# Tracked disinfection fogging robot

## Who needs it and why
Our crews disinfect barns, yards, halls and car parks. Today a person carries the fogger and walks in the fog. We want a radio-driven tracked robot that goes in alone. Our own workshop will build and repair it.

## Goals
- Fill a closed space with fine, drifting disinfectant fog
- Let the operator drive and aim from outside, out of sight
- Stop driving and fogging with one button on the robot, and hold on a slope

## Targets
- **Volume:** 60 robots a year
- **Fog:** at least 8 l/h of water-based liquid, reaching 8 m; at least 4 litres on board
- **Working time:** 2 hours of driving on level ground per charge, with fogging for 1.5 of them; liquid may be refilled in between
- **Speed:** 1.2 m/s
- **Slope:** 30 degrees, fully loaded
- **Ground:** gravel, and sills and ruts of 35 mm; 80 mm free under the body
- **Extra load:** 35 kg on the deck
- **View:** all round, from at least 900 mm above the floor

## Limits
- At most 1,900 mm long, 850 mm wide and 1,200 mm high
- At most 210 kg with empty tanks
- The front end survives a downward push of 200 N, as when someone leans on it
- Body sealed to IP54; it is rinsed with a soft spray after work
- Charges from our 48 V chargers

## Use and service
- Sites are closed to people during fogging and aired afterwards
- Crews already carry petrol, water and chargers in their vans
- Wearing parts must be replaceable in our workshop

## Design

## What the slope and the fog ask

The mass budget is 165 kg dry. As drawn the robot weighs 21 kg more, and the load cases count that: 186 kg, plus 4.3 kg of liquid, 2 kg of petrol and the 35 kg load, makes 227 kg or 2,230 N.

- **Slope:** 2,230 × sin 30° = 1,115 N, plus a tenth of the normal force for rolling, is 1,308 N.
- **Fog:** evaporating 8 l/h takes 8 × 2.6 MJ / 3,600 s = 5.8 kW.
- **Jolts:** 5 g on the camera and other mounted gear.
- **Knocks:** 200 N down on the muzzle, 10 N on the antenna's tip.

## Choices that set the layout

| Question | Chosen | Alternative | Why it loses |
|---|---|---|---|
| Fog source | Petrol pulse-jet | Electric cold fogger with a 1 kW blower | 1.5 h of blowing and 2 h of driving at 700 W need 2.9 kWh, twice the 1.44 kWh battery |
| Aiming | Fixed level barrel; the robot turns | Slewing mount | Turned sideways, the muzzle would stand 935 mm from its pedestal, far outside the tracks |
| Fogger's place | Front deck, muzzle 663 mm past the tracks | Moved back until the muzzle is level with the tracks | The barrel would take the deck's centreline, where tower and camera stand |
| Drives | Motors lengthwise, right-angle reducers | Motors in line with the sprockets | Motor and brake are 190 mm long; with 100 mm reducers, two sets need 580 mm and the hull has 422 mm |

The battery lies low in mid-hull with the electronics on a shelf above. Tower and liquid tank stand at the rear.

## Turning and climbing on two tracks

Each motor gives 3.2 N m. Through 20:1 at 90% that is 58 N m at the sprocket. Nine teeth on a 60 mm pitch move the track 540 mm a turn, an effective radius of 86 mm. The slope needs 1,308 / 2 × 0.086 = 56 N m a side, just inside the rating if the weight is centred. The load on the right brings that side to 56 × 328 / 305 = 60 N m, which is over it; 145 N m is there for short peaks.

Turning on the spot, with friction of 0.8 and 521 mm between the outer road wheels, takes 2,230 × 0.8 × 0.521 / 4 = 232 N m. Over tracks 610 mm apart that is 33 N m a sprocket before rolling resistance.

The 25 mm shaft sees 16 × 145 / (π × 0.025³) = 47 MPa in torsion, before the notch effect of its keyways. Its bearings are less comfortable. With 500 N of pretension in each strand, peak pull loads the sprocket with 2.7 kN, 55 mm outside the outer 6205. The bearings are 31 mm apart, so the outer one carries 2.7 × 86 / 31 = 7.5 kN, against a static rating of about 7.8 kN. The same pull bends the shaft there with 2,700 × 55 / 1,534 mm³ = 97 MPa. Track tension must be kept low; if the track needs more than the assumed 500 N, the bearings must move apart. Fatigue at the collar's notch must still be worked out.

## Keeping the wheels on the ground

Three trailing arms a side, 145 mm long, ride on bought coil-over shock absorbers with 31 mm of stroke. The two rear wheels rise 58 mm and the front one 40 mm. The front arm is steep, so the 480 N preload holds it out until its wheel carries 480 × 57 / 51 = 537 N. The mean wheel load is 371 N, so the nose rides hard. The front pair needs a preload below 371 × 51 / 57 = 332 N.

All wheels are twins, and the track's 72 mm lugs run in the 78 mm lane between them. The idler slides 23 mm on an M10 screw to tension the track.

## Making fog without a liquid pump

The engine burns 1.5 l/h: 1.5 × 32 MJ / 3,600 s = 13 kW of heat. Its pulses, through check valves, pressurise both tanks. Liquid at 0.2 bar passes a 0.9 mm bore into the hot pipe. With a nearly empty tank, 0.18 bar remains: 0.7 × 0.636 mm² × 6.0 m/s = 2.7 ml/s, or 9.6 l/h.

The pipe is fixed only at its rear plate. At a 600 K rise the farther nozzle, 621 mm away, moves 6.5 mm forward. Both nozzles therefore stand in 25 mm holes, set 3.5 mm forward of their cold places. A hand pump supplies the starting air.

The stop button cuts the contactor and the 12 V to brakes and valves. The brakes close, petrol and liquid shut, and the petrol tank vents.

## Carrying a long barrel

At the rear nozzle hole the push on the muzzle gives 200 × 0.62 m = 124 N m. The 62 × 1.5 mm jacket tube alone, less its hole, sees 44 MPa, and about three times that at the hole's edge; 304 yields at 205 MPa cold, but at less when hot, so the tube's working temperature must be measured. The pedestal's two posts, 64 × 5 mm, see 183 N m / 6,830 mm³ = 27 MPa. The slotted guard and the deck under the pedestal can't be worked so simply.

## Pieces for sixty robots a year

Sixty a year favours cutting and bending over tools.

| Pieces | Material | Process | What it asks of the shape |
|---|---|---|---|
| Hull shell | Stainless 304, 2.5 to 5 mm | Laser, bending, welding | Belly and top frame are bent strips between flat sides |
| Beams, arms, pedestal, cradle | Steel S235 | Laser, bending, welding | Turned shoulders set the gaps between plates |
| Deck, load stops, plinth, tower | Aluminium 5052; tower neck 6061 | Laser, bending, rolling; spun dome | Clinch nuts give the thin sheet M8 threads |
| Shafts, axles, pins | Steel C45 | Turning | Steps locate the bearings |
| Sprockets | 6061 core, 5052 discs | Milling, laser | Discs bolt on either side of the toothed core |
| Wheels | PA6 on steel sleeves | Turning | The nut clamps steel, not nylon |
| Liquid tank | HDPE | Rotational moulding | 8 mm wall; welded-in bosses |
| Engine, guards, petrol tank | Stainless 304 | Sawing, laser, rolling, turning, TIG | Tubes joined by flat rings |
| Jets and needle | Brass | Turning | Hexagons on the jets |
| Carburettor cowl | PA12 | Nylon powder printing | Open below, lifts off upward |
| Seals | EPDM; FKM near petrol | Die cutting | Flat |

Motors, reducers, brakes, tracks, shock absorbers, battery, camera and solenoid valves are bought.

## Leads and hoses

Seven M16 glands pass the leads through the deck. The camera's lead loops behind the tower, leaving slack for its rubber dampers. Hoses are FKM. Petrol vapour blows off over the hull's left edge, away from the engine.

## Building it and changing the engine

The hull is welded first. Beams, drives and tracks follow, then battery, shelf and deck, then tower and pedestal. The fogger is finished on the bench and screwed to the cradle by its saddles.

The engine is a wearing part, held in the guard by four screws. It leaves rearward and is over a metre long, while the tower stands 134 mm behind its plate. The whole fogger must therefore come off the cradle first. I accept that for a short robot.

## Check against the brief

| Target | Verdict |
|---|---|
| 8 l/h, 8 m reach | To be tested, as is the fog's fineness; 9.6 l/h worked out |
| 4 litres | Met: 156 × 92 × 303 mm inside, about 4.3 l |
| 2 h driving | To be tested: 1,440 Wh / an estimated 700 W = 2.06 h, almost no reserve; some 75 W for brakes, camera, radio, valves and igniter must fit within the 700 W |
| 1.5 h fogging | To be tested: 3.0 l of petrol, less some 0.3 l below the outlet, gives 1.8 h at 1.5 l/h |
| 1.2 m/s | Met: 0.54 m × 2.5 turns/s = 1.35 m/s |
| 30° slope | Not shown: the loaded right side needs 60 N m of a rated 58, and steering on the slope draws on the short peak. Reducers of 22:1 would give 63 N m and still 1.23 m/s; the drivers must then keep the peak at 145 N m, or the outer shaft bearings are overloaded. Grip and tipping are to be tested too |
| 35 mm sills | Wheel travel met, 40 mm at the front; ride, also on gravel, to be tested |
| 80 mm clearance | Met standing: 95 mm, less some 5 mm of sag under load; missed on hard jolts, 95 − 58 = 37 mm with the rear springs at their stops. Question to the buyer: is 80 mm standing enough? Keeping it at the stops takes a hull 43 mm higher, which tips sooner on slopes |
| 35 kg on deck | To be tested beside the pedestal, where only strips some 100 mm wide are free; alone, 350 N on a 150 mm strip gives 52 MPa. On a 30° slope the load pulls with 350 × sin 30° = 175 N. It therefore stands on the right, clear of the petrol vents at the left edge, between two stops 263 mm apart. Two ratchet straps for their slots are to come in the box, but aren't in the model yet: drawn to 300 N each, they press a load that fills the gap down with 1,200 N, and at a friction of 0.2 that holds 0.2 × (303 + 1,200) = 300 N sideways. Stops and straps add less than 1 kg to the climb, which has no reserve. The load moves the centre of mass 35 × 152 / 227 = 23 mm to the right; its effect on tipping must still be worked out |
| View | Met: endless pan, tilt axis at 1,000 mm; the antenna's thin whip crosses the view to the rear. Radio reach through walls and sight in fog are to be tested |
| Size | Met: 1,690 × 770 × 1,061 mm |
| 210 kg | Met: 165 kg budgeted, 186 kg as drawn |
| 200 N on the front | To be tested at guard and deck |
| IP54 | To be tested |
| Stop and hold | Holding met: 8 × 20 = 160 N m a side against 52 N m on the loaded right; stopping to be tested |
| 48 V charging | Not shown: the socket takes 60 V and 10 A; the buyer must tell us the chargers' end voltage, current and plug |
| 60 a year | Not costed |
| Wearing parts | Met: wheels, tracks and engine can be changed in the workshop, the engine only with the fogger off the cradle, the inner rollers and idlers only with deck and beam off |

One more weak spot: the liquid tank's broad HDPE sides stand under 0.2 bar. HDPE under lasting load is commonly held to some 5 MPa, and a split would spray disinfectant on whoever stands by. With a 5 mm wall the sides would see 0.02 × 162² / (2 × 5²) = 10 MPa and bulge some 4 mm. The wall is therefore 8 mm: 0.02 × 156² / (2 × 8²) = 3.8 MPa, with a bulge of about 1 mm. The 8 mm must be the moulding's least thickness, as 7 mm would see 5.1 MPa. The sides still need a long creep test.

design.py (build123d, millimetres) builds the pieces and their assembly, and ends with product, the parts list, where each made piece names the folder of its shop programs. Part 1 of 4:

FILE: design.py
"""Tracked disinfection robot: a rubber-track chassis with a pulse-jet fogger, a liquid tank and a pan-tilt camera.
x runs forward from the tail of the tracks, y to the robot's left, z up from the floor."""

from collections import defaultdict
from contextlib import contextmanager
from math import acos, atan2, cos, degrees, dist, hypot, pi, radians, sin, sqrt

from build123d import *
from build123d.topology import SkipClean


X, Y, Z = Vector(1, 0, 0), Vector(0, 1, 0), Vector(0, 0, 1)
PITCH = {3: 0.5, 4: 0.7, 5: 0.8, 6: 1, 8: 1.25, 10: 1.5, 12: 1.75, 16: 2}  # ISO 261 coarse threads
FREE = {3: 3.4, 4: 4.5, 5: 5.5, 6: 6.6, 8: 9, 10: 11, 12: 13.5}  # ISO 273 clearance holes
CLINCH_HOLE = 10.5  # for a self-clinching nut M8
WELD_PLAY = 0.3  # of a cut hole round a piece that is welded in
SEAT_PLAY, SEAT_GRIP, END_FLOAT = 0.01, 0.01, 0.2  # H7 seats in which outer rings slide, k5 seats of inner rings; all bearings are the sealed 2RS kind
GASKET_T, SEATED_T, PAD_T, PAD_SQUEEZE = 2, 1.6, 3, 0.5  # rubber as cut, and as squeezed
WASHER_T, COPPER_T = 1.6, 1  # ISO 7089 M6, and sealing washers to DIN 7603
# Screws and fittings in tapped holes carry a locking and sealing patch to DIN 267-28, and flanges on the hull are bedded in sealant; neither is drawn

# Track and wheels; places are (x, z)
TRACK_Y, TRACK_W, TRACK_T, TRACK_CORD, TRACK_PITCH = 305, 150, 12, 8, 60  # the cord lies 8 from the inner face
TREAD_H, TREAD_L, LUG_H, LUG_ROOT, LUG_TIP = 8, 22, 18, (32, 76), (18, 63)  # a lug's length and width, at the cord and at its tip
LANE = 78  # between twin wheels, and between the sprocket's discs: the lugs, 72 wide on the belt, have 3 a side
SPROCKET, SPROCKET_D, SPROCKET_T, TEETH, TOOTH_CIRCLE, TOOTH_W, TOOTH_PHASE = (103, 168), 156, 8, 9, 134, 18, 30
SPROCKET_ROOT, ROOT_R, HUB_SCREWS, HUB_CIRCLE = 106, 9, 6, 42
ROAD_D, ROAD_XS, ROAD_Z = 110, (257, 531, 778), 75
ROLLER_D, ROLLERS = 80, [(197, 272), (444, 272), (792, 272), (869, 130)]
IDLER_D, IDLER, IDLER_SET, IDLER_HOLE, IDLER_CIRCLE = 146, (936, 236), (-15, 8), 20, 84
WHEEL_W, WHEEL_DISH, WHEEL_RIM, WHEEL_WASHER, IDLER_WASHER, WHEEL_WASHER_T = 30, 8, 9, 36, 44, 3
SLEEVE_D, SLEEVE_FLANGE, SLEEVE_GRIP = 22, (34, 2.5), 0.08
HUB_D, HUB_END, HUB_L, AXLE_D, AXLE_COLLAR, AXLE_L, AXLE_THREAD, AXLE_END = 40, 38, 76, 15, 20, 160, (14, 1.5), 20
B6002, B6205 = (15, 20.4, 32, 9), (25, 33.6, 52, 15)  # ISO 15: bore, inner ring, outside, width

# Beams and suspension
BEAM_T, BEAM_GAP, BEAM_SLOTS = 5, 56, [(528, 266, 80), (672, 240, 64)]
BEAM_OUTLINE = [(193, 286), (165, 268), (165, 242), (240, 212), (334, 212), (358, 134), (399, 134), (423, 212), (608, 212), (632, 134), (673, 134), (697, 212),
                (785, 210), (838, 172), (838, 110), (876, 117), (900, 141), (915, 188), (974, 204), (974, 268), (900, 274), (870, 286)]
STANDOFFS, STANDOFF_D, SHOULDER = [(305, 262), (385, 238), (610, 262), (720, 262)], 26, 2  # shoulders set the gaps of the welded plates
ARM_L, ARM_T, ARM_GAP, ARM_SLOPES = 145, 5, 41, (33, 33, 69.5)
ARM_EYE, EYE_SIDES = (75, 14), (-1, -1, 1)  # along and across the arm, from its pivot; the two rear arms have their plates turned over
PIVOT_D, BUSH_D, PIVOT_TUBE_D, BOLT_HOLE = 16, 20, 28, 8.3
SHOCK_L, SHOCK_STROKE, SHOCK_LEANS = 125, 31, (26, 26, 38)  # from the upright
SHOCK_BODY, SPRING_D, SPRING_WIRE, SPRING_TURNS, SPRING_SEATS = 66, 34, 5, 8, (18, 22)
BLOCK_X, BLOCK, BLOCK_PITCH, SLIDE, SLIDE_GRIP = 861, (20, 70), 24, (60, 50), 0.08
BETWEEN_W, SPANNER_WINDOW = BEAM_GAP - 0.4, [(814, 226), (849, 226), (849, 274), (824, 274), (814, 246)]  # of what slips in between the welded plates

# Hull
HULL_Y, SIDE_T, BELLY_T, FRAME_T, DECK_T = 215, 4, 2.5, 5, 5
TAIL_TOP, DECK_REAR, DECK_FRONT, NOSE, CHIN, HEEL, TAIL_LOW = (30, 241), (175, 350), (925, 350), (985, 285), (880, 95), (70, 95), (30, 135)
TAIL_SEAM, NOSE_SEAM = 205, 30
DOUBLER_T, DOUBLER_D, DOUBLER, DOUBLER_AT = 5, 136, (490, 84), (516, 256)  # they spread the loads of drives and standoffs
DECK_XS, HATCH, DECK_SCREW_Y = (180, 920), (690, 370), 198
LOAD_XS, LOAD_Y, LOAD_STOP, LOAD_FOOT, LOAD_PITCH = (595, 858), -152, (90, 50, 4), (36, 20), 40  # stops for a load: width, height and sheet; the foot's length, and how far out its screws lie
PANEL, PANEL_T, PANEL_WINDOW = (150, 410), 2.5, (96, 360)
PANEL_PARTS, PANEL_HOLE = {"Stop button": (28, 158), "Main switch": (0, -15), "Charge gauge": (0, -75), "Charge socket": (0, -135)}, 22.3  # IEC 60947-5-1 mounting holes
GLANDS, VENT_Z = [(499, -165), (530, -165), (235, 60), (235, 100), (300, -60), (452, 58), (757, 135)], 170
LEDGE, LEDGE_XS, SHELF_Z, SHELF_T, SHELF_W = (50, 30, 5), (450, 860), 246, 5, 360
BATTERY, BATTERY_X, TRAY_T, STRAP_T, STRAP_W = (280, 240, 130), 620, 8, 2, 54
BEARER, BEARER_PITCH = (25, 8), 110  # they stiffen the belly, and carry the battery 10 clear of it
POLE_YS = (40, -40, -85)  # plus, minus and the charging port
UNITS = {"Motor driver": (150, 90, 46), "Contactor": (70, 44, 62), "Main fuse": (84, 30, 30), "Small fuse": (84, 30, 26), "Converter": (90, 70, 32), "Radio": (110, 64, 26)}
UNIT_PLACES = [("Motor driver", 560, -110), ("Motor driver", 560, 110), ("Contactor", 520, 0), ("Converter", 770, 125), ("Radio", 770, 35)]
FUSE_X, FUSE_YS, FUSE_PAD = 250, {"Main fuse": 18, "Small fuse": -18}, (90, 70, 6)  # on the floor, in reach of the switch panel's window
SOCKETS = {"Motor driver": (-45, 0, 45), "Contactor": (-14, 0, 14), "Main fuse": (-18, 18), "Small fuse": (-18, 18), "Converter": (-20, 20), "Radio": (-30, 30)}
BOARD_PLUGS = {"supply": (-36, 33), "radio": (-18, 33), "drivers": (0, 33), "stop": (18, 33), "contactor": (36, 33),
               "brakes": (-36, -33), "liquid": (-18, -33), "fuel": (0, -33), "igniter": (18, -33), "camera": (36, -33), "pulses": (-49, -17)}
BOARD, BOARD_AT, BOARD_HOLES, BOARD_LIFT = (110, 80, 1.6), (770, -90), (100, 70), 10

# Drives
SHAFT_D, COLLAR_D, KEY, KEY_SINK, KEYWAY_W = 25, 30, (50, 8, 7), 4, 7.97  # key DIN 6885 A 8 x 7 x 50 in a P9 keyway
HOUSING_L, HOUSING_D, HOUSING_FLANGE, HOUSING_PILOT, HOUSING_CIRCLE, BEARING_GAP = 54, 64, 104, 62, 85, 16
CASE, CASE_W, MOTOR_FACE, MOTOR_OFFSET, RATIO = 120, 100, 87, 10, 20
MOTOR_D, MOTOR_L, MOTOR_CIRCLE, MOTOR_PILOT, MOTOR_SHAFT, BRAKE_D, BRAKE_L, BRAKE_CIRCLE = 110, 150, 130, 95, 19, 96, 40, 80

# Tower, tank and antenna
PLINTH_XS, PLINTH_Y, PLINTH_FOOT, PLINTH_TOP, PLINTH_T = (184, 436), 150, 186, 417, 4
FOOT_T, FOOT_OUTLINE = 5, [(150, -110), (186, -150), (186, -238), (345, -238), (440, -140), (440, 150), (186, 150), (150, 110)]
FOOT_BOLTS, PLINTH_BOLTS = [(x, y) for x in (208, 410) for y in (-114, 114)], [(x, y) for x in (225, 410) for y in (-172, 172)]
TOWER_X, TOWER_D, TOWER_T, TOWER_TOP, SHOULDER_R, SKIRT = 278, 240, 2.5, 756, 50, 6
NECK_D, NECK_L, FLANGE_D, FLANGE_T, DAMPER, DAMPER_CIRCLE, DAMPER_WASHER = 108, 54, 176, 8, 20, 148, (22, 2)
TANK, TANK_AT, TANK_R, TANK_WALL, TANK_LUG = (172, 108, 319), (286, -178), 14, 8, (18, 60, 220, 276)
FILLER_X, FILLER_THREAD, CAP_D, CAP_H, BOSS_D, BOSS_RIM, BOSS_T = -12, (56, 3), 70, 27, 20, 32, 3
TANK_FEET, TANK_OUTLET, TANK_INLET = [(-10, -22), (28, 20)], (-52, -8), (-60, 24)
PRESSURE_VALVE = (33, 54)
TANK_STAY, STAY_T, STAY_H, PORT_L, PORT_OUT = (20, 260), 6, 50, 17, 9  # the stay's boss in the tank's rear wall (y, z)
ANTENNA_THREAD = (15.875, 1.058)  # 5/8-24
ANTENNA_AT, ANTENNA_Z, ANTENNA_L, ANTENNA_BASE, BRACKET_W, BRACKET_T = (70, 40), 376, 664, 66, 40, 5

# Camera: a bought, sealed pan-tilt unit
CAMERA_FOOT_T, BASE_D, BASE_H, BASE_SEAM, BASE_CIRCLE, PLUG_H = 5, 130, 55, 33, 110, 21
DRUM_D, DRUM_H, SPIGOT, HOOD_SCREWS, HOOD_SEAT = 126, 37, (100, 10), [(32, 951), (32, 997)], 47
TILT_Z, HOOD_R, HOOD_SLOT, BALL_R, BALL_W, BALL_FACE, WINDOW, TRUNNION = 1000, 61, 58, 57, 68, 50, (46, 2), (20, 10)

# Pedestal and cradle
PEDESTAL_X, PEDESTAL_T, PEDESTAL_BASE, PEDESTAL_BOLTS, POST_W, HEAD_W, HEAD_ZS = 757, 5, (156, 210), (126, 180), 64, 134, (452, 526)
WEB_H = 80
CRADLE_BOLTS = [(0, 511), (0, 487), (-54, 490), (54, 490)]
CRADLE_T, CRADLE_Y, CRADLE_L, CRADLE_STEM, CRADLE_TOP, CRADLE_FLANGE = 6, 64.5, 306, 126, 570, 103
SADDLE_XS, SADDLE_T, SADDLE_H, SADDLE_W, SADDLE_BOLT_Y = (620, 894), 12, 12, 108, 93
LUG_BOLT = (44, 569)  # (y, z) where the lugs of guard and petrol tank are bolted to the saddles
CLAMP_T, CLAMP_W, CLAMP_BOLT_Y, CLAMP_PITCH, CLAMP_TOP = 3, 48, 90, 32, 722

# Fogger; lengths are x from and to
BARREL_Z, GUARD_T, RING_T, TUBE_T = 632, 1, 3, 1.5
GUARD_D, GUARD_XS, BARREL_D, BARREL_XS, MUZZLE_D, MUZZLE_XS = 128, (537, 946), 80, (946, 1514), 62, (790, 1692)
SLOT, SLOT_PITCH, GUARD_ROUND, BARREL_ROUND = (4, 18), 10, 16, 10
JACKET_D, JACKET_X, ENGINE_PLATE_T, GUARD_CIRCLE = 89, 590, 5, 112
INLET_D, INLET_T, CHAMBER_D, CHAMBER_XS, CONE_L, RESONATOR_D, RESONATOR_END, STAR_X = 32, 3, 60, (600, 670), 80, 28, 1580, 1400
PLUG_X, PLUG_SEAT, NOZZLE_XS, NOZZLE_SEAT, NOZZLE_TOP, DOSING_BORE = 560, 24, (1050, 1153), 26, 50, 0.9
GROWTH, NOZZLE_WAY = 7, 25  # the hot resonator carries its nozzles forward in wide holes
PLATE_XS, PLATE_ARC, PLATE_SCREWS = (852, 944), (236, 300), [(x, a) for x in (860, 936) for a in (243, 293)]  # angles from the guard's underside
CARB_W, CARB_L, CARB_PITCH, THROAT_D, THROAT_AT, VALVE_T, TAP_ATS = 56, 60, 40, 14, 34, 5, (18, 48)
NOZZLE_AF, AIR_BORE, AIR_HEAD, AIR_GAP = 14, 2, 14, 6  # a stroke of the pump in 0.6 s leaves the air nozzle at some 200 m/s
JET_AF, JET_HEAD, JET_BORE, JET_MOUTH, MAIN_JET, MAIN_JET_SUNK = 17, 16, 1.2, 1, 0.4, 15
NEEDLE_TAPER, NEEDLE_PITCH, NEEDLE_TURNS = (0.8, 1.3, 5), 0.75, (-1, 2)  # at 0.17 bar: shut, 1.5 l/h as drawn, 1.9 l/h full out, where the main jet limits it
NEEDLE_SPRING = (11.5, 1.2, 9, 14)  # outside, wire, fitted and free length
BANJO, VALVE_BODY, VALVE_BARB = (16, 12), (-24, 8), 15  # the petrol valve's eye, and where its coil and barb lie from it
FILTER_AT, FILTER_WAY, FILTER_L = (541, -68, 541), Vector(-3, 2, 4).normalized(), 46
COWL_W, COWL_WALL, COWL = 84, 3, [(424, 581), (424, 694), (444, 728), (518, 728), (518, 581)]
COWL_CAP_W, COWL_CAP, COWL_SCREW = 60, [(460, 700), (460, 746), (514, 746), (514, 700)], (16, 9)
FUEL_XS, FUEL_BOX, FUEL_Z, FILLER, FILLER_AT, FILLER_NECK = (573, 906), (120, 100), 506, (40, 36, 42), (-40, 514), 12
FUEL_OUTLET, FUEL_AIR, FUEL_RELIEF, FUEL_VENT, FUEL_BOSS = (-38, 468), (38, 545), (4, 545), (587, 542), (18, 10)  # (y, z) in the ends, the vent (x, z) in the left wall
IGNITER_BOX, IGNITER_Z, IGNITER_L = (80, 90), 540, 76
PUMP_PORT, STRAP_SCREW, STRAP_DROP, STRAP_SLIT, STRAP_WRAP, STRAP_KNEE, STRAP_FOOT = 12, 5, 29, 5, 320, 37, (16, 10)  # the foot: degrees from the top of the guard, and length
PUMP_Z, PUMP_D, PUMP_XS, PUMP_CAP, PUMP_CAP_D, STRAP_XS, PUMP_STRAP_W, PUMP_STROKE, ROD_D, GRIP, PISTON_L = 752, 42, (596, 909), 12, 46, (604, 864), 35, 270, 14, (24, 76), 16

# Sizes that follow from these
INNER_Y, MOUNT_Y = HULL_Y - SIDE_T, HULL_Y + DOUBLER_T
FLOOR_Z = HEEL[1] + BELLY_T
TRAY_Z, PADDED = FLOOR_Z + BEARER[1], PAD_T - PAD_SQUEEZE
DECK_Z = DECK_REAR[1] + SEATED_T + DECK_T
DECK_MID = sum(DECK_XS) / 2
DECK_SCREWS = [(DECK_XS[0] + 14 + k * (DECK_XS[1] - DECK_XS[0] - 28) / 5, s * DECK_SCREW_Y) for k in range(6) for s in (-1, 1)] + [(DECK_XS[1] - 14, 66), (DECK_XS[1] - 14, -66), (DECK_XS[0] + 14, -80)]
BRACKET_SCREWS = [(DECK_XS[0] + 14, ANTENNA_AT[1] + s * 11) for s in (-1, 1)]
PANEL_SCREWS = [(s * (PANEL[0] / 2 - 12), y) for s in (-1, 1) for y in (-190, 0, 190)]
SHELF_SCREWS = [(x, s * (SHELF_W / 2 - 10)) for x in (LEDGE_XS[0] + 15, LEDGE_XS[1] - 15) for s in (-1, 1)]
STRAP_SCREWS = [(a * (BATTERY[0] / 2 + 20), b * 16) for a in (-1, 1) for b in (-1, 1)]
VALVE_AT = (395, 0)
PIVOTS = [(x + ARM_L * cos(radians(a)), ROAD_Z + ARM_L * sin(radians(a))) for x, a in zip(ROAD_XS, ARM_SLOPES)]
SHAFT_YS = (INNER_Y - CASE_W + 2, TRACK_Y + LANE / 2 - 0.5)
COLLAR_YS = (INNER_Y + 2 * B6205[3] + BEARING_GAP, TRACK_Y - LANE / 2)
KEY_YS = (INNER_Y - CASE_W / 2, TRACK_Y)
WHEEL_SEAT = LANE / 2 + WHEEL_W - WHEEL_DISH
FOOT_Z = PLINTH_TOP + FOOT_T
CAMERA_Z = TOWER_TOP + NECK_L + FLANGE_T + DAMPER_WASHER[1] + DAMPER + CAMERA_FOOT_T
DRUM_Z = CAMERA_Z + BASE_H + 1
HOOD_Z = DRUM_Z + DRUM_H
CRADLE_FLOOR = FUEL_Z - FUEL_BOX[1] / 2 - 2
ENGINE_X = GUARD_XS[0] - ENGINE_PLATE_T
CARB_X = ENGINE_X - SEATED_T - CARB_L
JET_TOP = CARB_W / 2 + COPPER_T + JET_HEAD
PISTON_X = PUMP_XS[1] - PUMP_CAP - PUMP_STROKE - PISTON_L
ROD_L = PUMP_XS[1] + PUMP_CAP + 20 - PISTON_X - PISTON_L


# ---------------------------------------------------------------- sketches and features that many pieces share
def ring_of(d, count, start=0, centre=(0, 0)):
    return [(centre[0] + d / 2 * cos(radians(start + 360 * k / count)), centre[1] + d / 2 * sin(radians(start + 360 * k / count))) for k in range(count)]


def corners(w, h, centre=(0, 0)):
    return [(centre[0] + a * w / 2, centre[1] + b * h / 2) for a in (-1, 1) for b in (-1, 1)]


def toward(a, b, length):
    return tuple(p + (q - p) * length / dist(a, b) for p, q in zip(a, b))


def on_arm(k, point):
    """Where a point of swing arm k lies in the side view."""
    v = Vector(point).rotate(Axis.Z, 180 + ARM_SLOPES[k])
    return (PIVOTS[k][0] + v.X, PIVOTS[k][1] + v.Y)


def shock_ends(k):
    """The upper and the lower eye of shock absorber k in the side view."""
    x, z = on_arm(k, (ARM_EYE[0], EYE_SIDES[k] * ARM_EYE[1]))
    return (x - SHOCK_L * sin(radians(SHOCK_LEANS[k])), z + SHOCK_L * cos(radians(SHOCK_LEANS[k]))), (x, z)


def arm_swing(k):
    """The angle through which the shock absorber's stroke lets arm k rise."""
    a, b = (dist(PIVOTS[k], end) for end in shock_ends(k))
    opening = lambda length: degrees(acos((a * a + b * b - length * length) / (2 * a * b)))
    return round(opening(SHOCK_L) - opening(SHOCK_L - SHOCK_STROKE), 2)


def outline(points, r=0, plane=Plane.XY):
    """A polygon with rounded corners."""
    if sum(a[0] * b[1] - a[1] * b[0] for a, b in zip(points, [*points[1:], points[0]])) < 0:
        points = points[::-1]
    with BuildSketch(plane) as sketch:
        Polygon(*points, align=None)
        if r:
            fillet(sketch.vertices(), r)
    return sketch.sketch


def discs(points, d, plane=Plane.XY):
    with BuildSketch(plane) as sketch:
        with Locations(*points):
            Circle(d / 2)
    return sketch.sketch


def oblong(w, h, r=0, centre=(0, 0), plane=Plane.XY):
    a, b, c, d = corners(w, h, centre)
    return outline([a, c, d, b], r, plane)


def strip(path, t, r, plane):
    """The section of a bent sheet: t thick to the left of the path, with inner bend radius r."""
    ways = [(Vector(b) - Vector(a)).normalized() for a, b in zip(path, path[1:])]
    lefts = [Z.cross(w) for w in ways]
    mitres = [lefts[0], *((a + b) / (1 + a.dot(b)) for a, b in zip(lefts, lefts[1:])), lefts[-1]]
    other = [Vector(p) + m * t for p, m in zip(path, mitres)]
    with BuildSketch(plane) as sketch:
        Polygon(*path, *[(p.X, p.Y) for p in other[::-1]], align=None)
        for k in range(1, len(path) - 1):
            left = ways[k - 1].cross(ways[k]).Z > 0
            for point, radius in ((path[k], r + t * left), (other[k], r + t * (not left))):
                fillet(sketch.vertices().sort_by_distance(point)[0], radius)
    return sketch.sketch


def turned(outside, inside=(), start=0, edge=0.5):
    """The half section of a round piece about z, from steps of (diameter, length); a taper's diameter is (from, to). Square outer corners are chamfered."""
    def side(steps):
        z, points = start, []
        for d, length in steps:
            a, b = d if isinstance(d, tuple) else (d, d)
            points += [(a / 2, z), (b / 2, z + length)]
            z += length
        return points
    out, bore = side(outside), side(inside) or [(0, start)]
    end = out[-1][1]
    bore += [(bore[-1][0], end)] * (end - bore[-1][1] > 1e-6)
    loop = [p for p, q in zip(out + bore[::-1], out[1:] + bore[::-1] + out[:1]) if dist(p, q) > 1e-6]
    points = []
    for a, b, c in zip(loop[-1:] + loop, loop, loop[1:] + loop[:1]):
        turn = ((b[0] - a[0]) * (c[1] - b[1]) - (b[1] - a[1]) * (c[0] - b[0])) / dist(a, b) / dist(b, c)
        if edge and b[0] > (1 if b[1] in (start, end) or b in out else 13) and turn > 0.999 and min(dist(a, b), dist(b, c)) > 2.6 * edge:
            points += [toward(b, a, edge), toward(b, c, edge)]
        elif abs(turn) > 1e-6:
            points.append(b)
    return outline(points, plane=Plane.XZ)


def blind(m, depth, pitch=None):
    """The steps of a blind tapped hole, from its mouth."""
    pitch = pitch or PITCH[m]
    return [(m, depth), (round(m - pitch, 1), 3 * pitch)]


def holes(points, d, depth, plane=Plane.XY):
    """Drills the piece that is being built, from the plane along its normal."""
    extrude(discs(points, d, plane), depth, dir=plane.z_dir, mode=Mode.SUBTRACT)


def tapped(points, m, depth, plane=Plane.XY):
    holes(points, m, depth, plane)
    holes(points, round(m - PITCH[m], 1), depth + 3 * PITCH[m], plane)


def inward(angle, r, z):
    """A plane at radius r whose normal points at the z axis."""
    way = Vector(cos(radians(angle)), sin(radians(angle)), 0)
    return Plane(way * r + Z * z, x_dir=Z, z_dir=-way)


def block(w, h, z0, z1, r=0, centre=(0, 0), mode=Mode.ADD):
    extrude(oblong(w, h, r, centre, Plane.XY.offset(z0)), z1 - z0, dir=Z, mode=mode)


def boss(points, d, length, plane=Plane.XY):
    extrude(discs(points, d, plane), length, dir=plane.z_dir)


def hexagon(af, z0, z1, mode=Mode.ADD):
    extrude(outline(ring_of(af / cos(pi / 6), 6), plane=Plane.XY.offset(z0)), z1 - z0, dir=Z, mode=mode)


def spanner(af, length):
    """The steps of a hexagon's chamfers, for a piece that is turned from hexagon bar."""
    return [((af - 0.5, 1.2 * af), 1.5), (1.2 * af, length - 3), ((1.2 * af, af - 0.5), 1.5)]


def from_hexagon_bar(af, section):
    with BuildPart() as fitting:
        revolve(section, Axis.Z)
        hexagon(af, section.bounding_box().min.Z, section.bounding_box().max.Z, Mode.INTERSECT)
    return fitting.part


def tube(d, wall, length):
    boss([(0, 0)], d, length)
    holes([(0, 0)], d - 2 * wall, length)


def washer(d, bore, t):
    tube(d, (d - bore) / 2, t)


def keyway(length):
    """DIN 6885 keyway of a hub, toward +x."""
    reach = SHAFT_D / 2 + KEY[2] - KEY_SINK + 0.3
    block(reach, KEY[1], -length, length, centre=(reach / 2, 0), mode=Mode.SUBTRACT)


SIDE_VIEW = Plane.XZ  # x forward, z up, normal toward -y
END_VIEW = Plane.YZ  # y to the left, z up, normal forward
SLOPE = Plane(((TAIL_TOP[0] + DECK_REAR[0]) / 2, 0, (TAIL_TOP[1] + DECK_REAR[1]) / 2), x_dir=(DECK_REAR[0] - TAIL_TOP[0], 0, DECK_REAR[1] - TAIL_TOP[1]),
              z_dir=(TAIL_TOP[1] - DECK_REAR[1], 0, DECK_REAR[0] - TAIL_TOP[0]))


# ---------------------------------------------------------------- hull
def make_hull_side():
    with BuildPart() as side:
        extrude(outline([TAIL_TOP, TAIL_LOW, HEEL, CHIN, NOSE, DECK_FRONT, DECK_REAR], 6), SIDE_T)
        holes([SPROCKET], HOUSING_PILOT + WELD_PLAY, SIDE_T)
        holes(ring_of(HOUSING_CIRCLE, 4, 45, SPROCKET), FREE[8], SIDE_T)
        holes(STANDOFFS, FREE[12], SIDE_T)
    return side.part


def make_drive_doubler():
    with BuildPart() as ring:
        washer(DOUBLER_D, HOUSING_PILOT + WELD_PLAY, DOUBLER_T)
        holes(ring_of(HOUSING_CIRCLE, 4, 45), FREE[8], DOUBLER_T)
    return ring.part


def make_beam_doubler():
    with BuildPart() as plate:
        block(*DOUBLER, 0, DOUBLER_T, 20, DOUBLER_AT)
        holes(STANDOFFS, FREE[12], DOUBLER_T)
    return plate.part


def make_belly():
    path = [(TAIL_LOW[0], TAIL_SEAM), TAIL_LOW, HEEL, CHIN, NOSE, toward(DECK_FRONT, NOSE, NOSE_SEAM)]
    with BuildPart() as belly:
        extrude(strip(path, BELLY_T, 3, SIDE_VIEW), INNER_Y, both=True)
        holes([(0, VENT_Z)], 12, BELLY_T, END_VIEW.offset(TAIL_LOW[0]))  # M12 x 1 for the breather
    return belly.part


def make_top_frame():
    path = [toward(DECK_FRONT, NOSE, NOSE_SEAM), DECK_FRONT, DECK_REAR, TAIL_TOP, (TAIL_TOP[0], TAIL_SEAM)]
    under = Plane.XY.offset(DECK_REAR[1] - FRAME_T)
    with BuildPart() as frame:
        extrude(strip(path, FRAME_T, FRAME_T + 1, SIDE_VIEW), INNER_Y, both=True)
        extrude(oblong(*HATCH, 15, (DECK_MID, 0), under), FRAME_T, mode=Mode.SUBTRACT)
        extrude(oblong(*PANEL_WINDOW, 15, plane=SLOPE), -FRAME_T, mode=Mode.SUBTRACT)
        holes(DECK_SCREWS + BRACKET_SCREWS, 5, FRAME_T, under)
        holes(PANEL_SCREWS, 5, FRAME_T, SLOPE.offset(-FRAME_T))
    return frame.part


def make_deck_gasket():
    with BuildPart() as gasket:
        block(DECK_XS[1] - DECK_XS[0], 2 * HULL_Y, 0, GASKET_T, 6, (DECK_MID, 0))
        block(*HATCH, 0, GASKET_T, 15, (DECK_MID, 0), Mode.SUBTRACT)
        holes(DECK_SCREWS + BRACKET_SCREWS, FREE[5], GASKET_T)
    return gasket.part


LOAD_BOLTS = corners(LOAD_XS[1] - LOAD_XS[0] + 2 * LOAD_FOOT[1], LOAD_PITCH, (sum(LOAD_XS) / 2, LOAD_Y))
DECK_NUTS = PLINTH_BOLTS + corners(*PEDESTAL_BOLTS, (PEDESTAL_X, 0)) + LOAD_BOLTS


def make_deck():
    with BuildPart() as deck:
        block(DECK_XS[1] - DECK_XS[0], 2 * HULL_Y, 0, DECK_T, 6, (DECK_MID, 0))
        holes(DECK_SCREWS + BRACKET_SCREWS, FREE[5], DECK_T)
        holes(DECK_NUTS, CLINCH_HOLE, DECK_T)
        holes(GLANDS, 16, DECK_T)  # M16 x 1.5
        holes([(VALVE_AT[0] + s * 22, VALVE_AT[1]) for s in (-1, 1)], 4, DECK_T)
    return deck.part


def make_load_stop():
    """x = 0 is the face toward the load; two straps 25 wide pass through its slots."""
    w, h, t = LOAD_STOP
    with BuildPart() as stop:
        extrude(strip([(0, h), (0, 0), (LOAD_FOOT[0], 0)], t, t, SIDE_VIEW), w / 2, both=True)
        fillet(stop.edges().filter_by(Axis.X).group_by(Axis.Z)[-1], 10)
        holes([(LOAD_FOOT[1], s * LOAD_PITCH / 2) for s in (-1, 1)], FREE[8], t)
        for s in (-1, 1):
            extrude(oblong(28, 5, 2, (s * 21, h - 14), END_VIEW), t, dir=X, mode=Mode.SUBTRACT)
    return stop.part


def make_panel_gasket():
    with BuildPart() as gasket:
        block(*PANEL, 0, GASKET_T, 6)
        block(*PANEL_WINDOW, 0, GASKET_T, 15, mode=Mode.SUBTRACT)
        holes(PANEL_SCREWS, FREE[5], GASKET_T)
    return gasket.part


def make_switch_panel():
    with BuildPart() as panel:
        block(*PANEL, 0, PANEL_T, 6)
        holes(PANEL_SCREWS, FREE[5], PANEL_T)
        holes(PANEL_PARTS.values(), PANEL_HOLE, PANEL_T)
    return panel.part


def make_ledge():
    w, h, wall = LEDGE
    length = LEDGE_XS[1] - LEDGE_XS[0]
    with BuildPart() as ledge:
        extrude(outline([(0, 0), (w, 0), (w, wall), (wall, wall), (wall, h), (0, h)], plane=END_VIEW), length / 2, both=True)
        holes([(x - sum(LEDGE_XS) / 2, INNER_Y - y) for x, y in SHELF_SCREWS if y > 0], 5, wall)
    return ledge.part


def unit_screws(name, x=0, y=0):
    return [(x + s * (UNITS[name][0] / 2 - 6), y) for s in (-1, 1)]


def make_shelf():
    with BuildPart() as shelf:
        block(LEDGE_XS[1] - LEDGE_XS[0], SHELF_W, 0, SHELF_T, 8, (sum(LEDGE_XS) / 2, 0))
        holes(SHELF_SCREWS, FREE[5], SHELF_T)
        holes([p for unit in UNIT_PLACES for p in unit_screws(*unit)], 4, SHELF_T)
        holes(corners(*BOARD_HOLES, BOARD_AT), 3, SHELF_T)
    return shelf.part


def make_fuse_pad():
    with BuildPart() as pad:
        block(*FUSE_PAD[:2], 0, FUSE_PAD[2], 6)
        holes([p for name, y in FUSE_YS.items() for p in unit_screws(name, 0, y)], 4, FUSE_PAD[2])
    return pad.part


def make_bearer():
    with BuildPart() as bearer:
        extrude(oblong(*BEARER, plane=SIDE_VIEW), INNER_Y, both=True)
    return bearer.part


def make_bearer_pad():
    with BuildPart() as pad:
        block(BEARER[0] - 1, BATTERY[1] - 16, 0, PAD_T, 3)
    return pad.part


def make_battery_tray():
    with BuildPart() as tray:
        block(BATTERY[0] + 64, BATTERY[1] + 26, 0, TRAY_T, 10)
        block(BATTERY[0] + 2, BATTERY[1] + 2, 0, TRAY_T, 5, mode=Mode.SUBTRACT)
        holes(STRAP_SCREWS, 6, TRAY_T)
    return tray.part


def make_battery_strap():
    x, top = BATTERY[0] / 2 + 1, BATTERY[2] + 2 * PADDED
    path = [(-x - 31, TRAY_T), (-x, TRAY_T), (-x, top), (x, top), (x, TRAY_T), (x + 31, TRAY_T)]
    with BuildPart() as strap:
        extrude(strip(path, STRAP_T, STRAP_T, SIDE_VIEW), STRAP_W / 2, both=True)
        holes(STRAP_SCREWS, FREE[6], STRAP_T, Plane.XY.offset(TRAY_T))
    return strap.part


def make_battery_pad():
    with BuildPart() as pad:
        block(BATTERY[0] - 20, STRAP_W - 4, 0, PAD_T, 3)
    return pad.part


def make_control_board():
    with BuildPart() as board:
        block(*BOARD[:2], 0, BOARD[2])
        holes(corners(*BOARD_HOLES), 3.2, BOARD[2])
    return board.part


# ---------------------------------------------------------------- drive shafts and sprockets
def make_bearing_housing():
    seat, width, pilot = B6205[2] + SEAT_PLAY, B6205[3] + END_FLOAT / 2, MOUNT_Y - INNER_Y
    with BuildPart() as housing:
        revolve(turned([(HOUSING_PILOT, pilot), (HOUSING_FLANGE, 10), (HOUSING_D, HOUSING_L - pilot - 10)],
                       [(seat, width), (B6205[2] - 6, BEARING_GAP - END_FLOAT), (seat, HOUSING_L - width - BEARING_GAP + END_FLOAT)]), Axis.Z)
        holes(ring_of(HOUSING_CIRCLE, 4, 45), FREE[8], 10, Plane.XY.offset(pilot))
    return housing.part


def make_bearing_spacer():
    with BuildPart() as spacer:
        revolve(turned([(32, BEARING_GAP)], [(SHAFT_D + 0.2, BEARING_GAP)]), Axis.Z)
    return spacer.part


def make_drive_shaft():
    length, end = SHAFT_YS[1] - SHAFT_YS[0], blind(8, 20)
    slip = SHAFT_D - 0.03
    with BuildPart() as shaft:
        revolve(turned([(slip, INNER_Y - SHAFT_YS[0]), (SHAFT_D + SEAT_GRIP, COLLAR_YS[0] - INNER_Y), (COLLAR_D, COLLAR_YS[1] - COLLAR_YS[0]), (slip, SHAFT_YS[1] - COLLAR_YS[1])],
                       [*end, (0, length - 2 * sum(step[1] for step in end)), *end[::-1]], SHAFT_YS[0]), Axis.Z)
        with BuildSketch(END_VIEW.offset(SHAFT_D / 2 - KEY_SINK)):
            with Locations(*[(0, y) for y in KEY_YS]):
                SlotCenterToCenter(KEY[0] - KEY[1], KEYWAY_W, rotation=90)
        extrude(amount=KEY_SINK, mode=Mode.SUBTRACT)
    return shaft.part


def make_shaft_washer():
    with BuildPart() as end:
        washer(29, FREE[8], 4)
    return end.part


def sprocket_outline():
    """Round-nosed teeth that push the track's lugs."""
    with BuildSketch() as plan:
        Circle(SPROCKET_ROOT / 2)
        with PolarLocations(SPROCKET_D / 4, TEETH):
            SlotOverall(SPROCKET_D / 2, TOOTH_W)
        fillet(plan.vertices().filter_by(lambda v: abs(hypot(v.X, v.Y) - SPROCKET_ROOT / 2) < 0.01), ROOT_R)
    return plan.sketch


def make_sprocket():
    with BuildPart() as sprocket:
        extrude(sprocket_outline(), LANE)
        holes([(0, 0)], SHAFT_D, LANE)
        keyway(LANE)
        outer = Plane((0, 0, LANE), X, -Z)
        for face in (Plane.XY, outer):
            tapped(ring_of(TOOTH_CIRCLE, TEETH), 8, 12, face)
        tapped(ring_of(HUB_CIRCLE, HUB_SCREWS, 30), 6, 15, outer)
    return sprocket.part


def make_inner_sprocket_disc():
    """The two discs carry the track either side of its lugs."""
    with BuildPart() as disc:
        washer(SPROCKET_D, HOUSING_D + 16, SPROCKET_T)
        holes(ring_of(TOOTH_CIRCLE, TEETH), FREE[8], SPROCKET_T)
    return disc.part


def make_outer_sprocket_disc():
    with BuildPart() as disc:
        washer(SPROCKET_D, FREE[8], SPROCKET_T)
        holes(ring_of(TOOTH_CIRCLE, TEETH), FREE[8], SPROCKET_T)
        holes(ring_of(HUB_CIRCLE, HUB_SCREWS, 30), FREE[6], SPROCKET_T)
    return disc.part


# ---------------------------------------------------------------- beams, arms and wheels
BLOCK_BOLTS = [(BLOCK_X, IDLER[1] + k * BLOCK_PITCH) for k in (-1, 0, 1)]


def make_beam_plate():
    """Its edge stays 8 clear of the track's lugs, so the rollers' hubs lie in open saddles."""
    saddle = HUB_END + WELD_PLAY
    with BuildPart() as plate:
        with BuildSketch() as plan:
            add(outline(BEAM_OUTLINE, 20))
            add(discs(ROLLERS, saddle), mode=Mode.SUBTRACT)
            fillet([v for v in plan.vertices() for x, z in ROLLERS if abs(hypot(v.X - x, v.Y - z) - saddle / 2) < 0.01 and abs(v.Y - z) > 0.01], 1.5)
        extrude(amount=BEAM_T)
        holes(STANDOFFS, STANDOFF_D + WELD_PLAY, BEAM_T)
        holes(BLOCK_BOLTS, FREE[8], BEAM_T)
        holes(PIVOTS + [shock_ends(k)[0] for k in range(3)], BOLT_HOLE, BEAM_T)
        with BuildSketch():
            with Locations((IDLER[0] + sum(IDLER_SET) / 2, IDLER[1])):
                SlotCenterToCenter(IDLER_SET[1] - IDLER_SET[0], HUB_D + 0.6)
            for x, z, length in BEAM_SLOTS:
                with Locations((x, z)):
                    SlotOverall(length, 18)
            add(outline(SPANNER_WINDOW, 4))
        extrude(amount=BEAM_T, mode=Mode.SUBTRACT)
    return plate.part


def make_standoff():
    """Its two shoulders set the beam's gap, and its distance from the hull."""
    with BuildPart() as standoff:
        revolve(turned([(STANDOFF_D, TRACK_Y - BEAM_GAP / 2 - MOUNT_Y), (STANDOFF_D + 2 * SHOULDER, BEAM_GAP), (STANDOFF_D, BEAM_T)], [*blind(12, 25), (0, 1)]), Axis.Z)
    return standoff.part


def hub(gap, end):
    """Holds two bearings; gap is the length between its shoulders, and end the diameter beyond them."""
    seat, spigot = (B6002[2] + SEAT_PLAY, B6002[3] + END_FLOAT / 2), (end, (HUB_L - gap) / 2)
    with BuildPart() as housing:
        revolve(turned([spigot, (HUB_D, gap), spigot], [seat, (B6002[2] - 4, HUB_L - 2 * seat[1]), seat], -HUB_L / 2, 0.3), Axis.Z)
    return housing.part


def make_wheel_hub():
    return hub(BEAM_GAP, HUB_END)


def make_arm_hub():
    return hub(ARM_GAP, HUB_END)


def make_idler_hub():
    return hub(BEAM_GAP, HUB_D)


def make_axle():
    half = [(AXLE_THREAD[0], AXLE_END), (AXLE_D - 0.03, (AXLE_L - HUB_L) / 2 - AXLE_END), (AXLE_D + SEAT_GRIP, B6002[3])]
    with BuildPart() as axle:
        revolve(turned([*half, (AXLE_COLLAR, HUB_L - 2 * B6002[3]), *half[::-1]], start=-AXLE_L / 2), Axis.Z)
    return axle.part


def make_wheel_sleeve():
    """Pressed into a wheel. The nut clamps washer, sleeve and inner ring on the axle's collar, steel on steel; flange and washer hold the nylon between them."""
    with BuildPart() as sleeve:
        revolve(turned([(AXLE_COLLAR, (LANE - HUB_L) / 2), SLEEVE_FLANGE, (SLEEVE_D + SLEEVE_GRIP, WHEEL_W - WHEEL_DISH - SLEEVE_FLANGE[1])], [(AXLE_D, 1)], HUB_L / 2, 0.3), Axis.Z)
    return sleeve.part


def wheel_section(d):
    """One of a twin: its flat face guides the track's lugs, and the nut sits in its dish."""
    flange, sunk = SLEEVE_FLANGE
    return turned([(d, WHEEL_W)], [(flange + 0.4, sunk), (SLEEVE_D, WHEEL_W - WHEEL_DISH - sunk), (d - 2 * WHEEL_RIM, WHEEL_DISH)], edge=0.8)


def make_road_wheel():
    with BuildPart() as wheel:
        revolve(wheel_section(ROAD_D), Axis.Z)
    return wheel.part


def make_roller():
    with BuildPart() as wheel:
        revolve(wheel_section(ROLLER_D), Axis.Z)
    return wheel.part


def make_idler():
    with BuildPart() as wheel:
        revolve(wheel_section(IDLER_D), Axis.Z)
        holes(ring_of(IDLER_CIRCLE, 6, 30), IDLER_HOLE, WHEEL_W)
    return wheel.part


def make_arm_plate():
    with BuildPart() as plate:
        extrude(outline([(-19, -18), (ARM_L + 27, -28), (ARM_L + 27, 28), (ARM_EYE[0], 27), (-19, 18)], 17), ARM_T)
        holes([(0, 0)], PIVOT_TUBE_D + WELD_PLAY, ARM_T)
        holes([(ARM_L, 0)], HUB_END + WELD_PLAY, ARM_T)
        holes([ARM_EYE], BOLT_HOLE, ARM_T)
    return plate.part


def make_pivot_tube():
    length = ARM_GAP + 2 * ARM_T
    with BuildPart() as pivot:
        revolve(turned([(PIVOT_TUBE_D, ARM_T), (PIVOT_TUBE_D + 2 * SHOULDER, ARM_GAP), (PIVOT_TUBE_D, ARM_T)], [(BUSH_D, length)], -length / 2), Axis.Z)
    return pivot.part


def make_pivot_pin():
    """Hollow: one through bolt locates it, and clamps it between the beam's plates."""
    with BuildPart() as pin:
        revolve(turned([(PIVOT_D - 0.06, BETWEEN_W)], [(BOLT_HOLE, BETWEEN_W)], -BETWEEN_W / 2, 0.8), Axis.Z)
    return pin.part


def make_tension_block():
    with BuildPart() as bar:
        block(*BLOCK, -BETWEEN_W / 2, BETWEEN_W / 2)
        for s in (-1, 1):
            tapped([(0, k * BLOCK_PITCH) for k in (-1, 0, 1)], 8, 14, Plane((0, 0, s * BETWEEN_W / 2), X, -s * Z))
        holes([(0, 0)], 10, BLOCK[0], END_VIEW.offset(-BLOCK[0] / 2))
    return bar.part


def make_idler_slide():
    width = BEAM_GAP - 0.6
    with BuildPart() as slide:
        block(*SLIDE, -width / 2, width / 2)
        holes([(0, 0)], HUB_D - SLIDE_GRIP, width, Plane.XY.offset(-width / 2))
    return slide.part


# ---------------------------------------------------------------- tower, tank, antenna bracket and camera foot
def make_plinth():
    y, foot, top = PLINTH_Y - PLINTH_T, PLINTH_FOOT, PLINTH_TOP - PLINTH_T
    path = [(-foot, DECK_Z), (-y, DECK_Z), (-y, top), (y, top), (y, DECK_Z), (foot, DECK_Z)]
    with BuildPart() as plinth:
        extrude(strip(path, PLINTH_T, PLINTH_T, END_VIEW.offset(PLINTH_XS[0])), PLINTH_XS[1] - PLINTH_XS[0], dir=X)
        holes(PLINTH_BOLTS, FREE[8], PLINTH_T, Plane.XY.offset(DECK_Z))
        holes(FOOT_BOLTS, CLINCH_HOLE, PLINTH_T, Plane.XY.offset(top))
    return plinth.part


def on_tank(point):
    return (TANK_AT[0] + point[0], TANK_AT[1] + point[1])


def make_tower_foot():
    with BuildPart() as foot:
        extrude(outline(FOOT_OUTLINE, 10), FOOT_T)
        holes(FOOT_BOLTS, FREE[8], FOOT_T)
        holes([on_tank(p) for p in TANK_FEET], 10, FOOT_T)
        holes([on_tank(TANK_OUTLET)], BOSS_D + 4, FOOT_T)
        holes([(TOWER_X, 0)], TOWER_D - 90, FOOT_T)
    return foot.part


def make_tower_shell():
    with BuildPart() as shell:
        tube(TOWER_D, TOWER_T, TOWER_TOP - SHOULDER_R - SKIRT - FOOT_Z)
    return shell.part


def make_tower_dome():
    """Spun: its crown lies at z = 0, and it opens toward +z."""
    path = [(10, 0), (TOWER_D / 2, 0), (TOWER_D / 2, SHOULDER_R + SKIRT)]
    with BuildPart() as dome:
        revolve(strip(path, TOWER_T, SHOULDER_R - TOWER_T, Plane.XZ), Axis.Z)
    return dome.part


def make_tower_neck():
    with BuildPart() as neck:
        tube(NECK_D, TOWER_T, NECK_L)
    return neck.part


def make_tower_flange():
    with BuildPart() as flange:
        washer(FLANGE_D, NECK_D - 28, FLANGE_T)
        holes(ring_of(DAMPER_CIRCLE, 4, 45), 6, FLANGE_T)
    return flange.part


def tank_body(wall=0):
    """The tank's outer form, or the room inside it."""
    (w, depth, h), (reach, _, low, high) = TANK, TANK_LUG
    x = w / 2
    side = [(-x, 0), (x - 40, 0), (x, 20), (x, low - reach), (x + reach, low), (x + reach, high - reach / 2), (x - 4, high + reach / 2), (x - 4, h), (-x, h)]
    with BuildPart() as body:
        with BuildSketch(SIDE_VIEW):
            add(outline(side, TANK_R))
            if wall:
                offset(amount=-wall)
        extrude(amount=depth / 2 - wall, both=True)
        ends = body.faces().sort_by(Axis.Y)
        fillet(ends[0].edges() + ends[-1].edges(), TANK_R - 2 - wall)
    return body.part


def make_tank():
    with BuildPart() as tank:
        add(tank_body())
        add(tank_body(TANK_WALL), mode=Mode.SUBTRACT)
        holes([*TANK_FEET, TANK_OUTLET], BOSS_D, TANK_WALL)
        holes([TANK_INLET], BOSS_D, TANK_WALL, Plane.XY.offset(TANK[2] - TANK_WALL))
        holes([TANK_STAY], BOSS_D, TANK_WALL, END_VIEW.offset(-TANK[0] / 2))
        holes([(FILLER_X, 0)], 48, TANK_WALL, Plane.XY.offset(TANK[2] - TANK_WALL))
    return tank.part


def make_tank_neck():
    """Spin-welded into the tank's top."""
    with BuildPart() as neck:
        revolve(turned([(48, TANK_WALL), (62, 4), (FILLER_THREAD[0] - 4, 5), (FILLER_THREAD[0], 17)], [(42, TANK_WALL + 26)], -TANK_WALL), Axis.Z)
    return neck.part


def make_tank_cap():
    with BuildPart() as cap:
        revolve(turned([(CAP_D, CAP_H)], [(FILLER_THREAD[0], CAP_H - 4), (0, 4)], edge=1.2), Axis.Z)
    return cap.part


def make_cap_seal():
    with BuildPart() as seal:
        washer(FILLER_THREAD[0] - 3, 42, GASKET_T)
    return seal.part


def make_tank_foot():
    with BuildPart() as foot:
        revolve(turned([(BOSS_RIM, BOSS_T), (BOSS_D, 30)], [*blind(8, 24), (0, 1)]), Axis.Z)
    return foot.part


def make_tank_port():
    """Ends flush with the inside of the wall, so that the tank runs empty."""
    with BuildPart() as port:
        revolve(turned([(BOSS_D, PORT_OUT - BOSS_T), (BOSS_RIM, BOSS_T), (BOSS_D, PORT_L - PORT_OUT)], [(10, PORT_L)], -PORT_OUT), Axis.Z)  # M10
    return port.part


STAY_X = TANK_AT[0] - TANK[0] / 2 - BOSS_T
STAY_ROOT, STAY_EYE = -sqrt((TOWER_D / 2) ** 2 - (TOWER_X - STAY_X) ** 2), (TANK_AT[1] + TANK_STAY[0], FOOT_Z + BOSS_T + TANK_STAY[1])


def make_tank_stay():
    """Ties the top of the tank to the tower; the wide hole takes up the moulding's scatter."""
    y, z = STAY_EYE
    with BuildPart() as stay:
        extrude(outline([(STAY_ROOT, z - STAY_H / 2), (STAY_ROOT, z + STAY_H / 2), (y - 16, z + 16), (y - 16, z - 16)], 3), STAY_T)
        holes([STAY_EYE], 10, STAY_T)
    return stay.part


def make_antenna_bracket():
    x = DECK_XS[0] - 12
    path = [(ANTENNA_AT[0] - 18, ANTENNA_Z - BRACKET_T), (x - 36, ANTENNA_Z - BRACKET_T), (x, DECK_Z), (DECK_XS[0] + 26, DECK_Z)]
    with BuildPart() as bracket:
        extrude(strip(path, BRACKET_T, BRACKET_T + 1, SIDE_VIEW.offset(-ANTENNA_AT[1])), BRACKET_W / 2, both=True)
        holes(BRACKET_SCREWS, FREE[5], BRACKET_T, Plane.XY.offset(DECK_Z))
        holes([ANTENNA_AT], 16.3, BRACKET_T, Plane.XY.offset(ANTENNA_Z - BRACKET_T))  # N-type bulkhead, 5/8-24
    return bracket.part


def make_camera_foot():
    with BuildPart() as foot:
        with BuildSketch():
            Circle(BASE_D / 2)
            for turn in (45, 135):
                SlotCenterToCenter(DAMPER_CIRCLE, DAMPER, rotation=turn)
        extrude(amount=CAMERA_FOOT_T)
        holes(ring_of(DAMPER_CIRCLE, 4, 45), FREE[6], CAMERA_FOOT_T)
        holes(ring_of(BASE_CIRCLE, 4), FREE[5], CAMERA_FOOT_T)
    return foot.part


# ---------------------------------------------------------------- pedestal and cradle
def make_pedestal_base():
    with BuildPart() as base:
        block(*PEDESTAL_BASE, 0, PEDESTAL_T, 12)
        holes(corners(*PEDESTAL_BOLTS), FREE[8], PEDESTAL_T)
    return base.part


def make_pedestal_post():
    (low, top), foot = HEAD_ZS, DECK_Z + PEDESTAL_T
    half = [(POST_W / 2, foot), (POST_W / 2, low - 10), (HEAD_W / 2, low + 14), (HEAD_W / 2, top - 22), (HEAD_W / 2 - 22, top)]
    with BuildPart() as post:
        with BuildSketch() as plan:
            Polygon(*half, *[(-x, z) for x, z in half[::-1]], align=None)
            fillet(plan.vertices().filter_by_position(Axis.Y, foot + 1, top + 1), 18)
        extrude(amount=PEDESTAL_T)
        holes(CRADLE_BOLTS, FREE[6], PEDESTAL_T)
    return post.part


def make_pedestal_web():
    with BuildPart() as web:
        block(2 * (CRADLE_Y + CRADLE_T), WEB_H, 0, PEDESTAL_T, centre=(0, WEB_H / 2))
    return web.part


SADDLE_SCREWS = [(x - PEDESTAL_X, s * SADDLE_BOLT_Y) for x in SADDLE_XS for s in (-1, 1)]


def make_cradle():
    y, floor, under = CRADLE_Y, CRADLE_FLOOR, CRADLE_TOP
    path = [(CRADLE_FLANGE, under), (y, under), (y, floor), (-y, floor), (-y, under), (-CRADLE_FLANGE, under)]
    half = [(CRADLE_STEM / 2, floor - 2 * CRADLE_T), (CRADLE_STEM / 2, HEAD_ZS[1]), (CRADLE_L / 2, HEAD_ZS[1]), (CRADLE_L / 2, under + 10)]
    with BuildPart() as cradle:
        extrude(strip(path, CRADLE_T, CRADLE_T, END_VIEW), CRADLE_L / 2, both=True)
        extrude(outline(half + [(-x, z) for x, z in half[::-1]], 4, SIDE_VIEW), CRADLE_FLANGE, both=True, mode=Mode.INTERSECT)
        holes(CRADLE_BOLTS, 6, 2 * (y + CRADLE_T), SIDE_VIEW.offset(-y - CRADLE_T))
        holes(corners(CLAMP_PITCH, 2 * CLAMP_BOLT_Y), 6, CRADLE_T, Plane.XY.offset(under - CRADLE_T))
        holes(SADDLE_SCREWS, 7.5, CRADLE_T, Plane.XY.offset(under - CRADLE_T))
    return cradle.part


LUG_BOLTS = [(s * LUG_BOLT[0], LUG_BOLT[1] - BARREL_Z) for s in (-1, 1)]
TANK_ROOF, SADDLE_SEAT = FUEL_Z + FUEL_BOX[1] / 2 - BARREL_Z, CRADLE_TOP - BARREL_Z


def make_saddle():
    """Carries the guard above and the petrol tank below; its wings are screwed to the cradle's flanges. y is up from the barrel's axis."""
    half = [(SADDLE_W / 2, TANK_ROOF + 1), (SADDLE_W / 2, SADDLE_SEAT), (CRADLE_FLANGE, SADDLE_SEAT), (CRADLE_FLANGE, SADDLE_SEAT + SADDLE_H)]
    with BuildPart() as saddle:
        extrude(outline(half + [(-x, y) for x, y in half[::-1]], 2), SADDLE_T)
        holes([(0, 0)], GUARD_D + 1, SADDLE_T)
        holes(LUG_BOLTS, FREE[6], SADDLE_T)
        for s in (-1, 1):
            holes([(0, 0)], 6, SADDLE_H, Plane((s * SADDLE_BOLT_Y, SADDLE_SEAT, SADDLE_T / 2), X, Y))
    return saddle.part


def lug(low, arc):
    top = SADDLE_SEAT + SADDLE_H
    with BuildPart() as plate:
        block(SADDLE_W, top - low, 0, RING_T, 1, (0, (top + low) / 2))
        holes([(0, 0)], arc, RING_T)
        holes(LUG_BOLTS, FREE[6], RING_T)
    return plate.part


def make_guard_lug():
    return lug(TANK_ROOF + 2, GUARD_D)


def make_tank_lug():
    return lug(TANK_ROOF, GUARD_D + 4)


def make_clamp_half():
    """Half of the hoop that closes over the guard."""
    r = GUARD_D / 2 + 0.5
    top = BARREL_Z + r
    path = [(0, CLAMP_TOP), (0, top), (r - 20, top), (r, top - 20), (r, CRADLE_TOP), (CRADLE_FLANGE, CRADLE_TOP)]
    with BuildPart() as clamp:
        extrude(strip(path, CLAMP_T, CLAMP_T, END_VIEW), CLAMP_W / 2, both=True)
        holes([(s * CLAMP_PITCH / 2, CLAMP_BOLT_Y) for s in (-1, 1)], FREE[6], CLAMP_T, Plane.XY.offset(CRADLE_TOP))
        holes([(0, CLAMP_TOP - 9)], FREE[6], CLAMP_T, SIDE_VIEW.offset(-CLAMP_T))
    return clamp.part

# ---------------------------------------------------------------- fogger: z runs toward the muzzle, y is up
def guard_plan(barrel):
    """A guard's diameter and length, its round holes (along, angle from the seam, d) and its slots (along, angle)."""
    d, (x0, x1), count = (BARREL_D, BARREL_XS, BARREL_ROUND) if barrel else (GUARD_D, GUARD_XS, GUARD_ROUND)
    round_holes = [(x + GROWTH / 2 - x0, 180, NOZZLE_WAY) for x in NOZZLE_XS] if barrel else [(PLUG_X - x0, 180, 30)] + [(x - x0, a, 2.2) for x, a in PLATE_SCREWS]
    rings = int((x1 - x0 - 30) // SLOT_PITCH)
    first = (x1 - x0 - rings * SLOT_PITCH) / 2
    grid = [(first + i * SLOT_PITCH, 180 * j / count) for j in range(1, 2 * count) for i in range(j % 2, rings + 1, 2)]
    clear = lambda z, a: all(abs(z - zh) > dh / 2 + SLOT[0] or radians(abs(a - ah)) * d / 2 > dh / 2 + SLOT[1] * 0.7 for zh, ah, dh in round_holes)
    named = lambda z, a: not barrel and z > PLATE_XS[0] - x0 - SLOT[0] and PLATE_ARC[0] < a < PLATE_ARC[1]
    return d, x1 - x0, round_holes, [(z, a) for z, a in grid if clear(z, a) and not named(z, a)]


def guard(barrel):
    d, length, round_holes, slots = guard_plan(barrel)
    lands = [0, *[z + SLOT_PITCH / 2 for z in sorted({z for z, _ in slots})[3:-2:4]], length]
    with SkipClean(), BuildPart() as shell:
        for z0, z1 in zip(lands, lands[1:]):  # one sheet, drawn in bands of four rings of slots
            with BuildSketch(Plane.XY.offset(z0)):
                Circle(d / 2)
                Circle(d / 2 - GUARD_T, mode=Mode.SUBTRACT)
            extrude(amount=z1 - z0)
        with BuildSketch(*[inward(a - 90, d / 2, z) for z, a in slots]):
            SlotOverall(SLOT[1], SLOT[0], rotation=90)
        extrude(amount=GUARD_T + 2, mode=Mode.SUBTRACT)
        for z, a, across in round_holes:
            extrude(discs([(0, 0)], across, inward(a - 90, d / 2, z)), GUARD_T + 4, mode=Mode.SUBTRACT)
    return shell.part


def make_chamber_guard():
    return guard(False)


def make_barrel_guard():
    return guard(True)


def make_name_plate():
    r, (a0, a1) = GUARD_D / 2, PLATE_ARC
    with BuildPart() as plate:
        with BuildSketch(Plane.XZ.rotated((0, 0, a0 - 90))):
            with Locations((r, 0)):
                Rectangle(GUARD_T, PLATE_XS[1] - PLATE_XS[0], align=Align.MIN)
        revolve(axis=Axis.Z, revolution_arc=a1 - a0)
        for x, a in PLATE_SCREWS:
            holes([(0, 0)], 3.2, GUARD_T + 1, inward(a - 90, r + GUARD_T, x - PLATE_XS[0]))
    return plate.part


def make_muzzle_tube():
    with BuildPart() as jacket:
        tube(MUZZLE_D, TUBE_T, MUZZLE_XS[1] - MUZZLE_XS[0])
        for x in NOZZLE_XS:
            holes([(0, 0)], NOZZLE_WAY, 8, inward(90, MUZZLE_D / 2, x + GROWTH / 2 - MUZZLE_XS[0]))
    return jacket.part


def make_chamber_jacket():
    with BuildPart() as jacket:
        tube(JACKET_D, TUBE_T, MUZZLE_XS[0] - JACKET_X)
    return jacket.part


def make_bulkhead():
    """Carries the guard on the jacket tube; cooling air passes through its holes."""
    with BuildPart() as disc:
        washer(GUARD_D - 2 * GUARD_T - WELD_PLAY, MUZZLE_D + WELD_PLAY, RING_T)
        holes(ring_of(107, 12, 15), 10, RING_T)
    return disc.part


def make_barrel_ring():
    with BuildPart() as ring:
        washer(BARREL_D - 2 * GUARD_T - WELD_PLAY, MUZZLE_D + WELD_PLAY, RING_T)
    return ring.part


def make_guard_ring():
    with BuildPart() as ring:
        washer(GUARD_D - 2 * GUARD_T - WELD_PLAY, 98, ENGINE_PLATE_T)
        holes(ring_of(GUARD_CIRCLE, 4, 45), 5, ENGINE_PLATE_T)
    return ring.part


COIL_SCREWS = [(s * 24, IGNITER_Z - BARREL_Z - 12) for s in (-1, 1)]
LID_SCREWS = [(s * 31, IGNITER_Z - BARREL_Z - s * 34) for s in (-1, 1)]
COIL_WAY = (0, IGNITER_Z - BARREL_Z - 32)
CARB_SCREWS, VALVE_SCREWS = [(s * CARB_PITCH / 2, s * CARB_PITCH / 2) for s in (-1, 1)], [(s * CARB_PITCH / 2, -s * CARB_PITCH / 2) for s in (-1, 1)]
COWL_SCREWS = [(0, s * COWL_SCREW[1]) for s in (-1, 1)]


def make_engine_plate():
    """Carries the engine in front, and the carburettor and the igniter behind."""
    low = BARREL_Z - IGNITER_Z + IGNITER_BOX[1] / 2
    with BuildPart() as plate:
        boss([(0, 0)], GUARD_D, ENGINE_PLATE_T)
        block(IGNITER_BOX[0], low, 0, ENGINE_PLATE_T, 4, (0, -low / 2))
        holes([(0, 0)], INLET_D + WELD_PLAY, ENGINE_PLATE_T)
        holes(ring_of(GUARD_CIRCLE, 4, 45), FREE[5], ENGINE_PLATE_T)
        holes(ring_of(86, 8)[:5], 12, ENGINE_PLATE_T)
        holes([COIL_WAY], 16, ENGINE_PLATE_T)
        holes(CARB_SCREWS, 6, ENGINE_PLATE_T)
        holes(COIL_SCREWS + LID_SCREWS, 4, ENGINE_PLATE_T)
    return plate.part
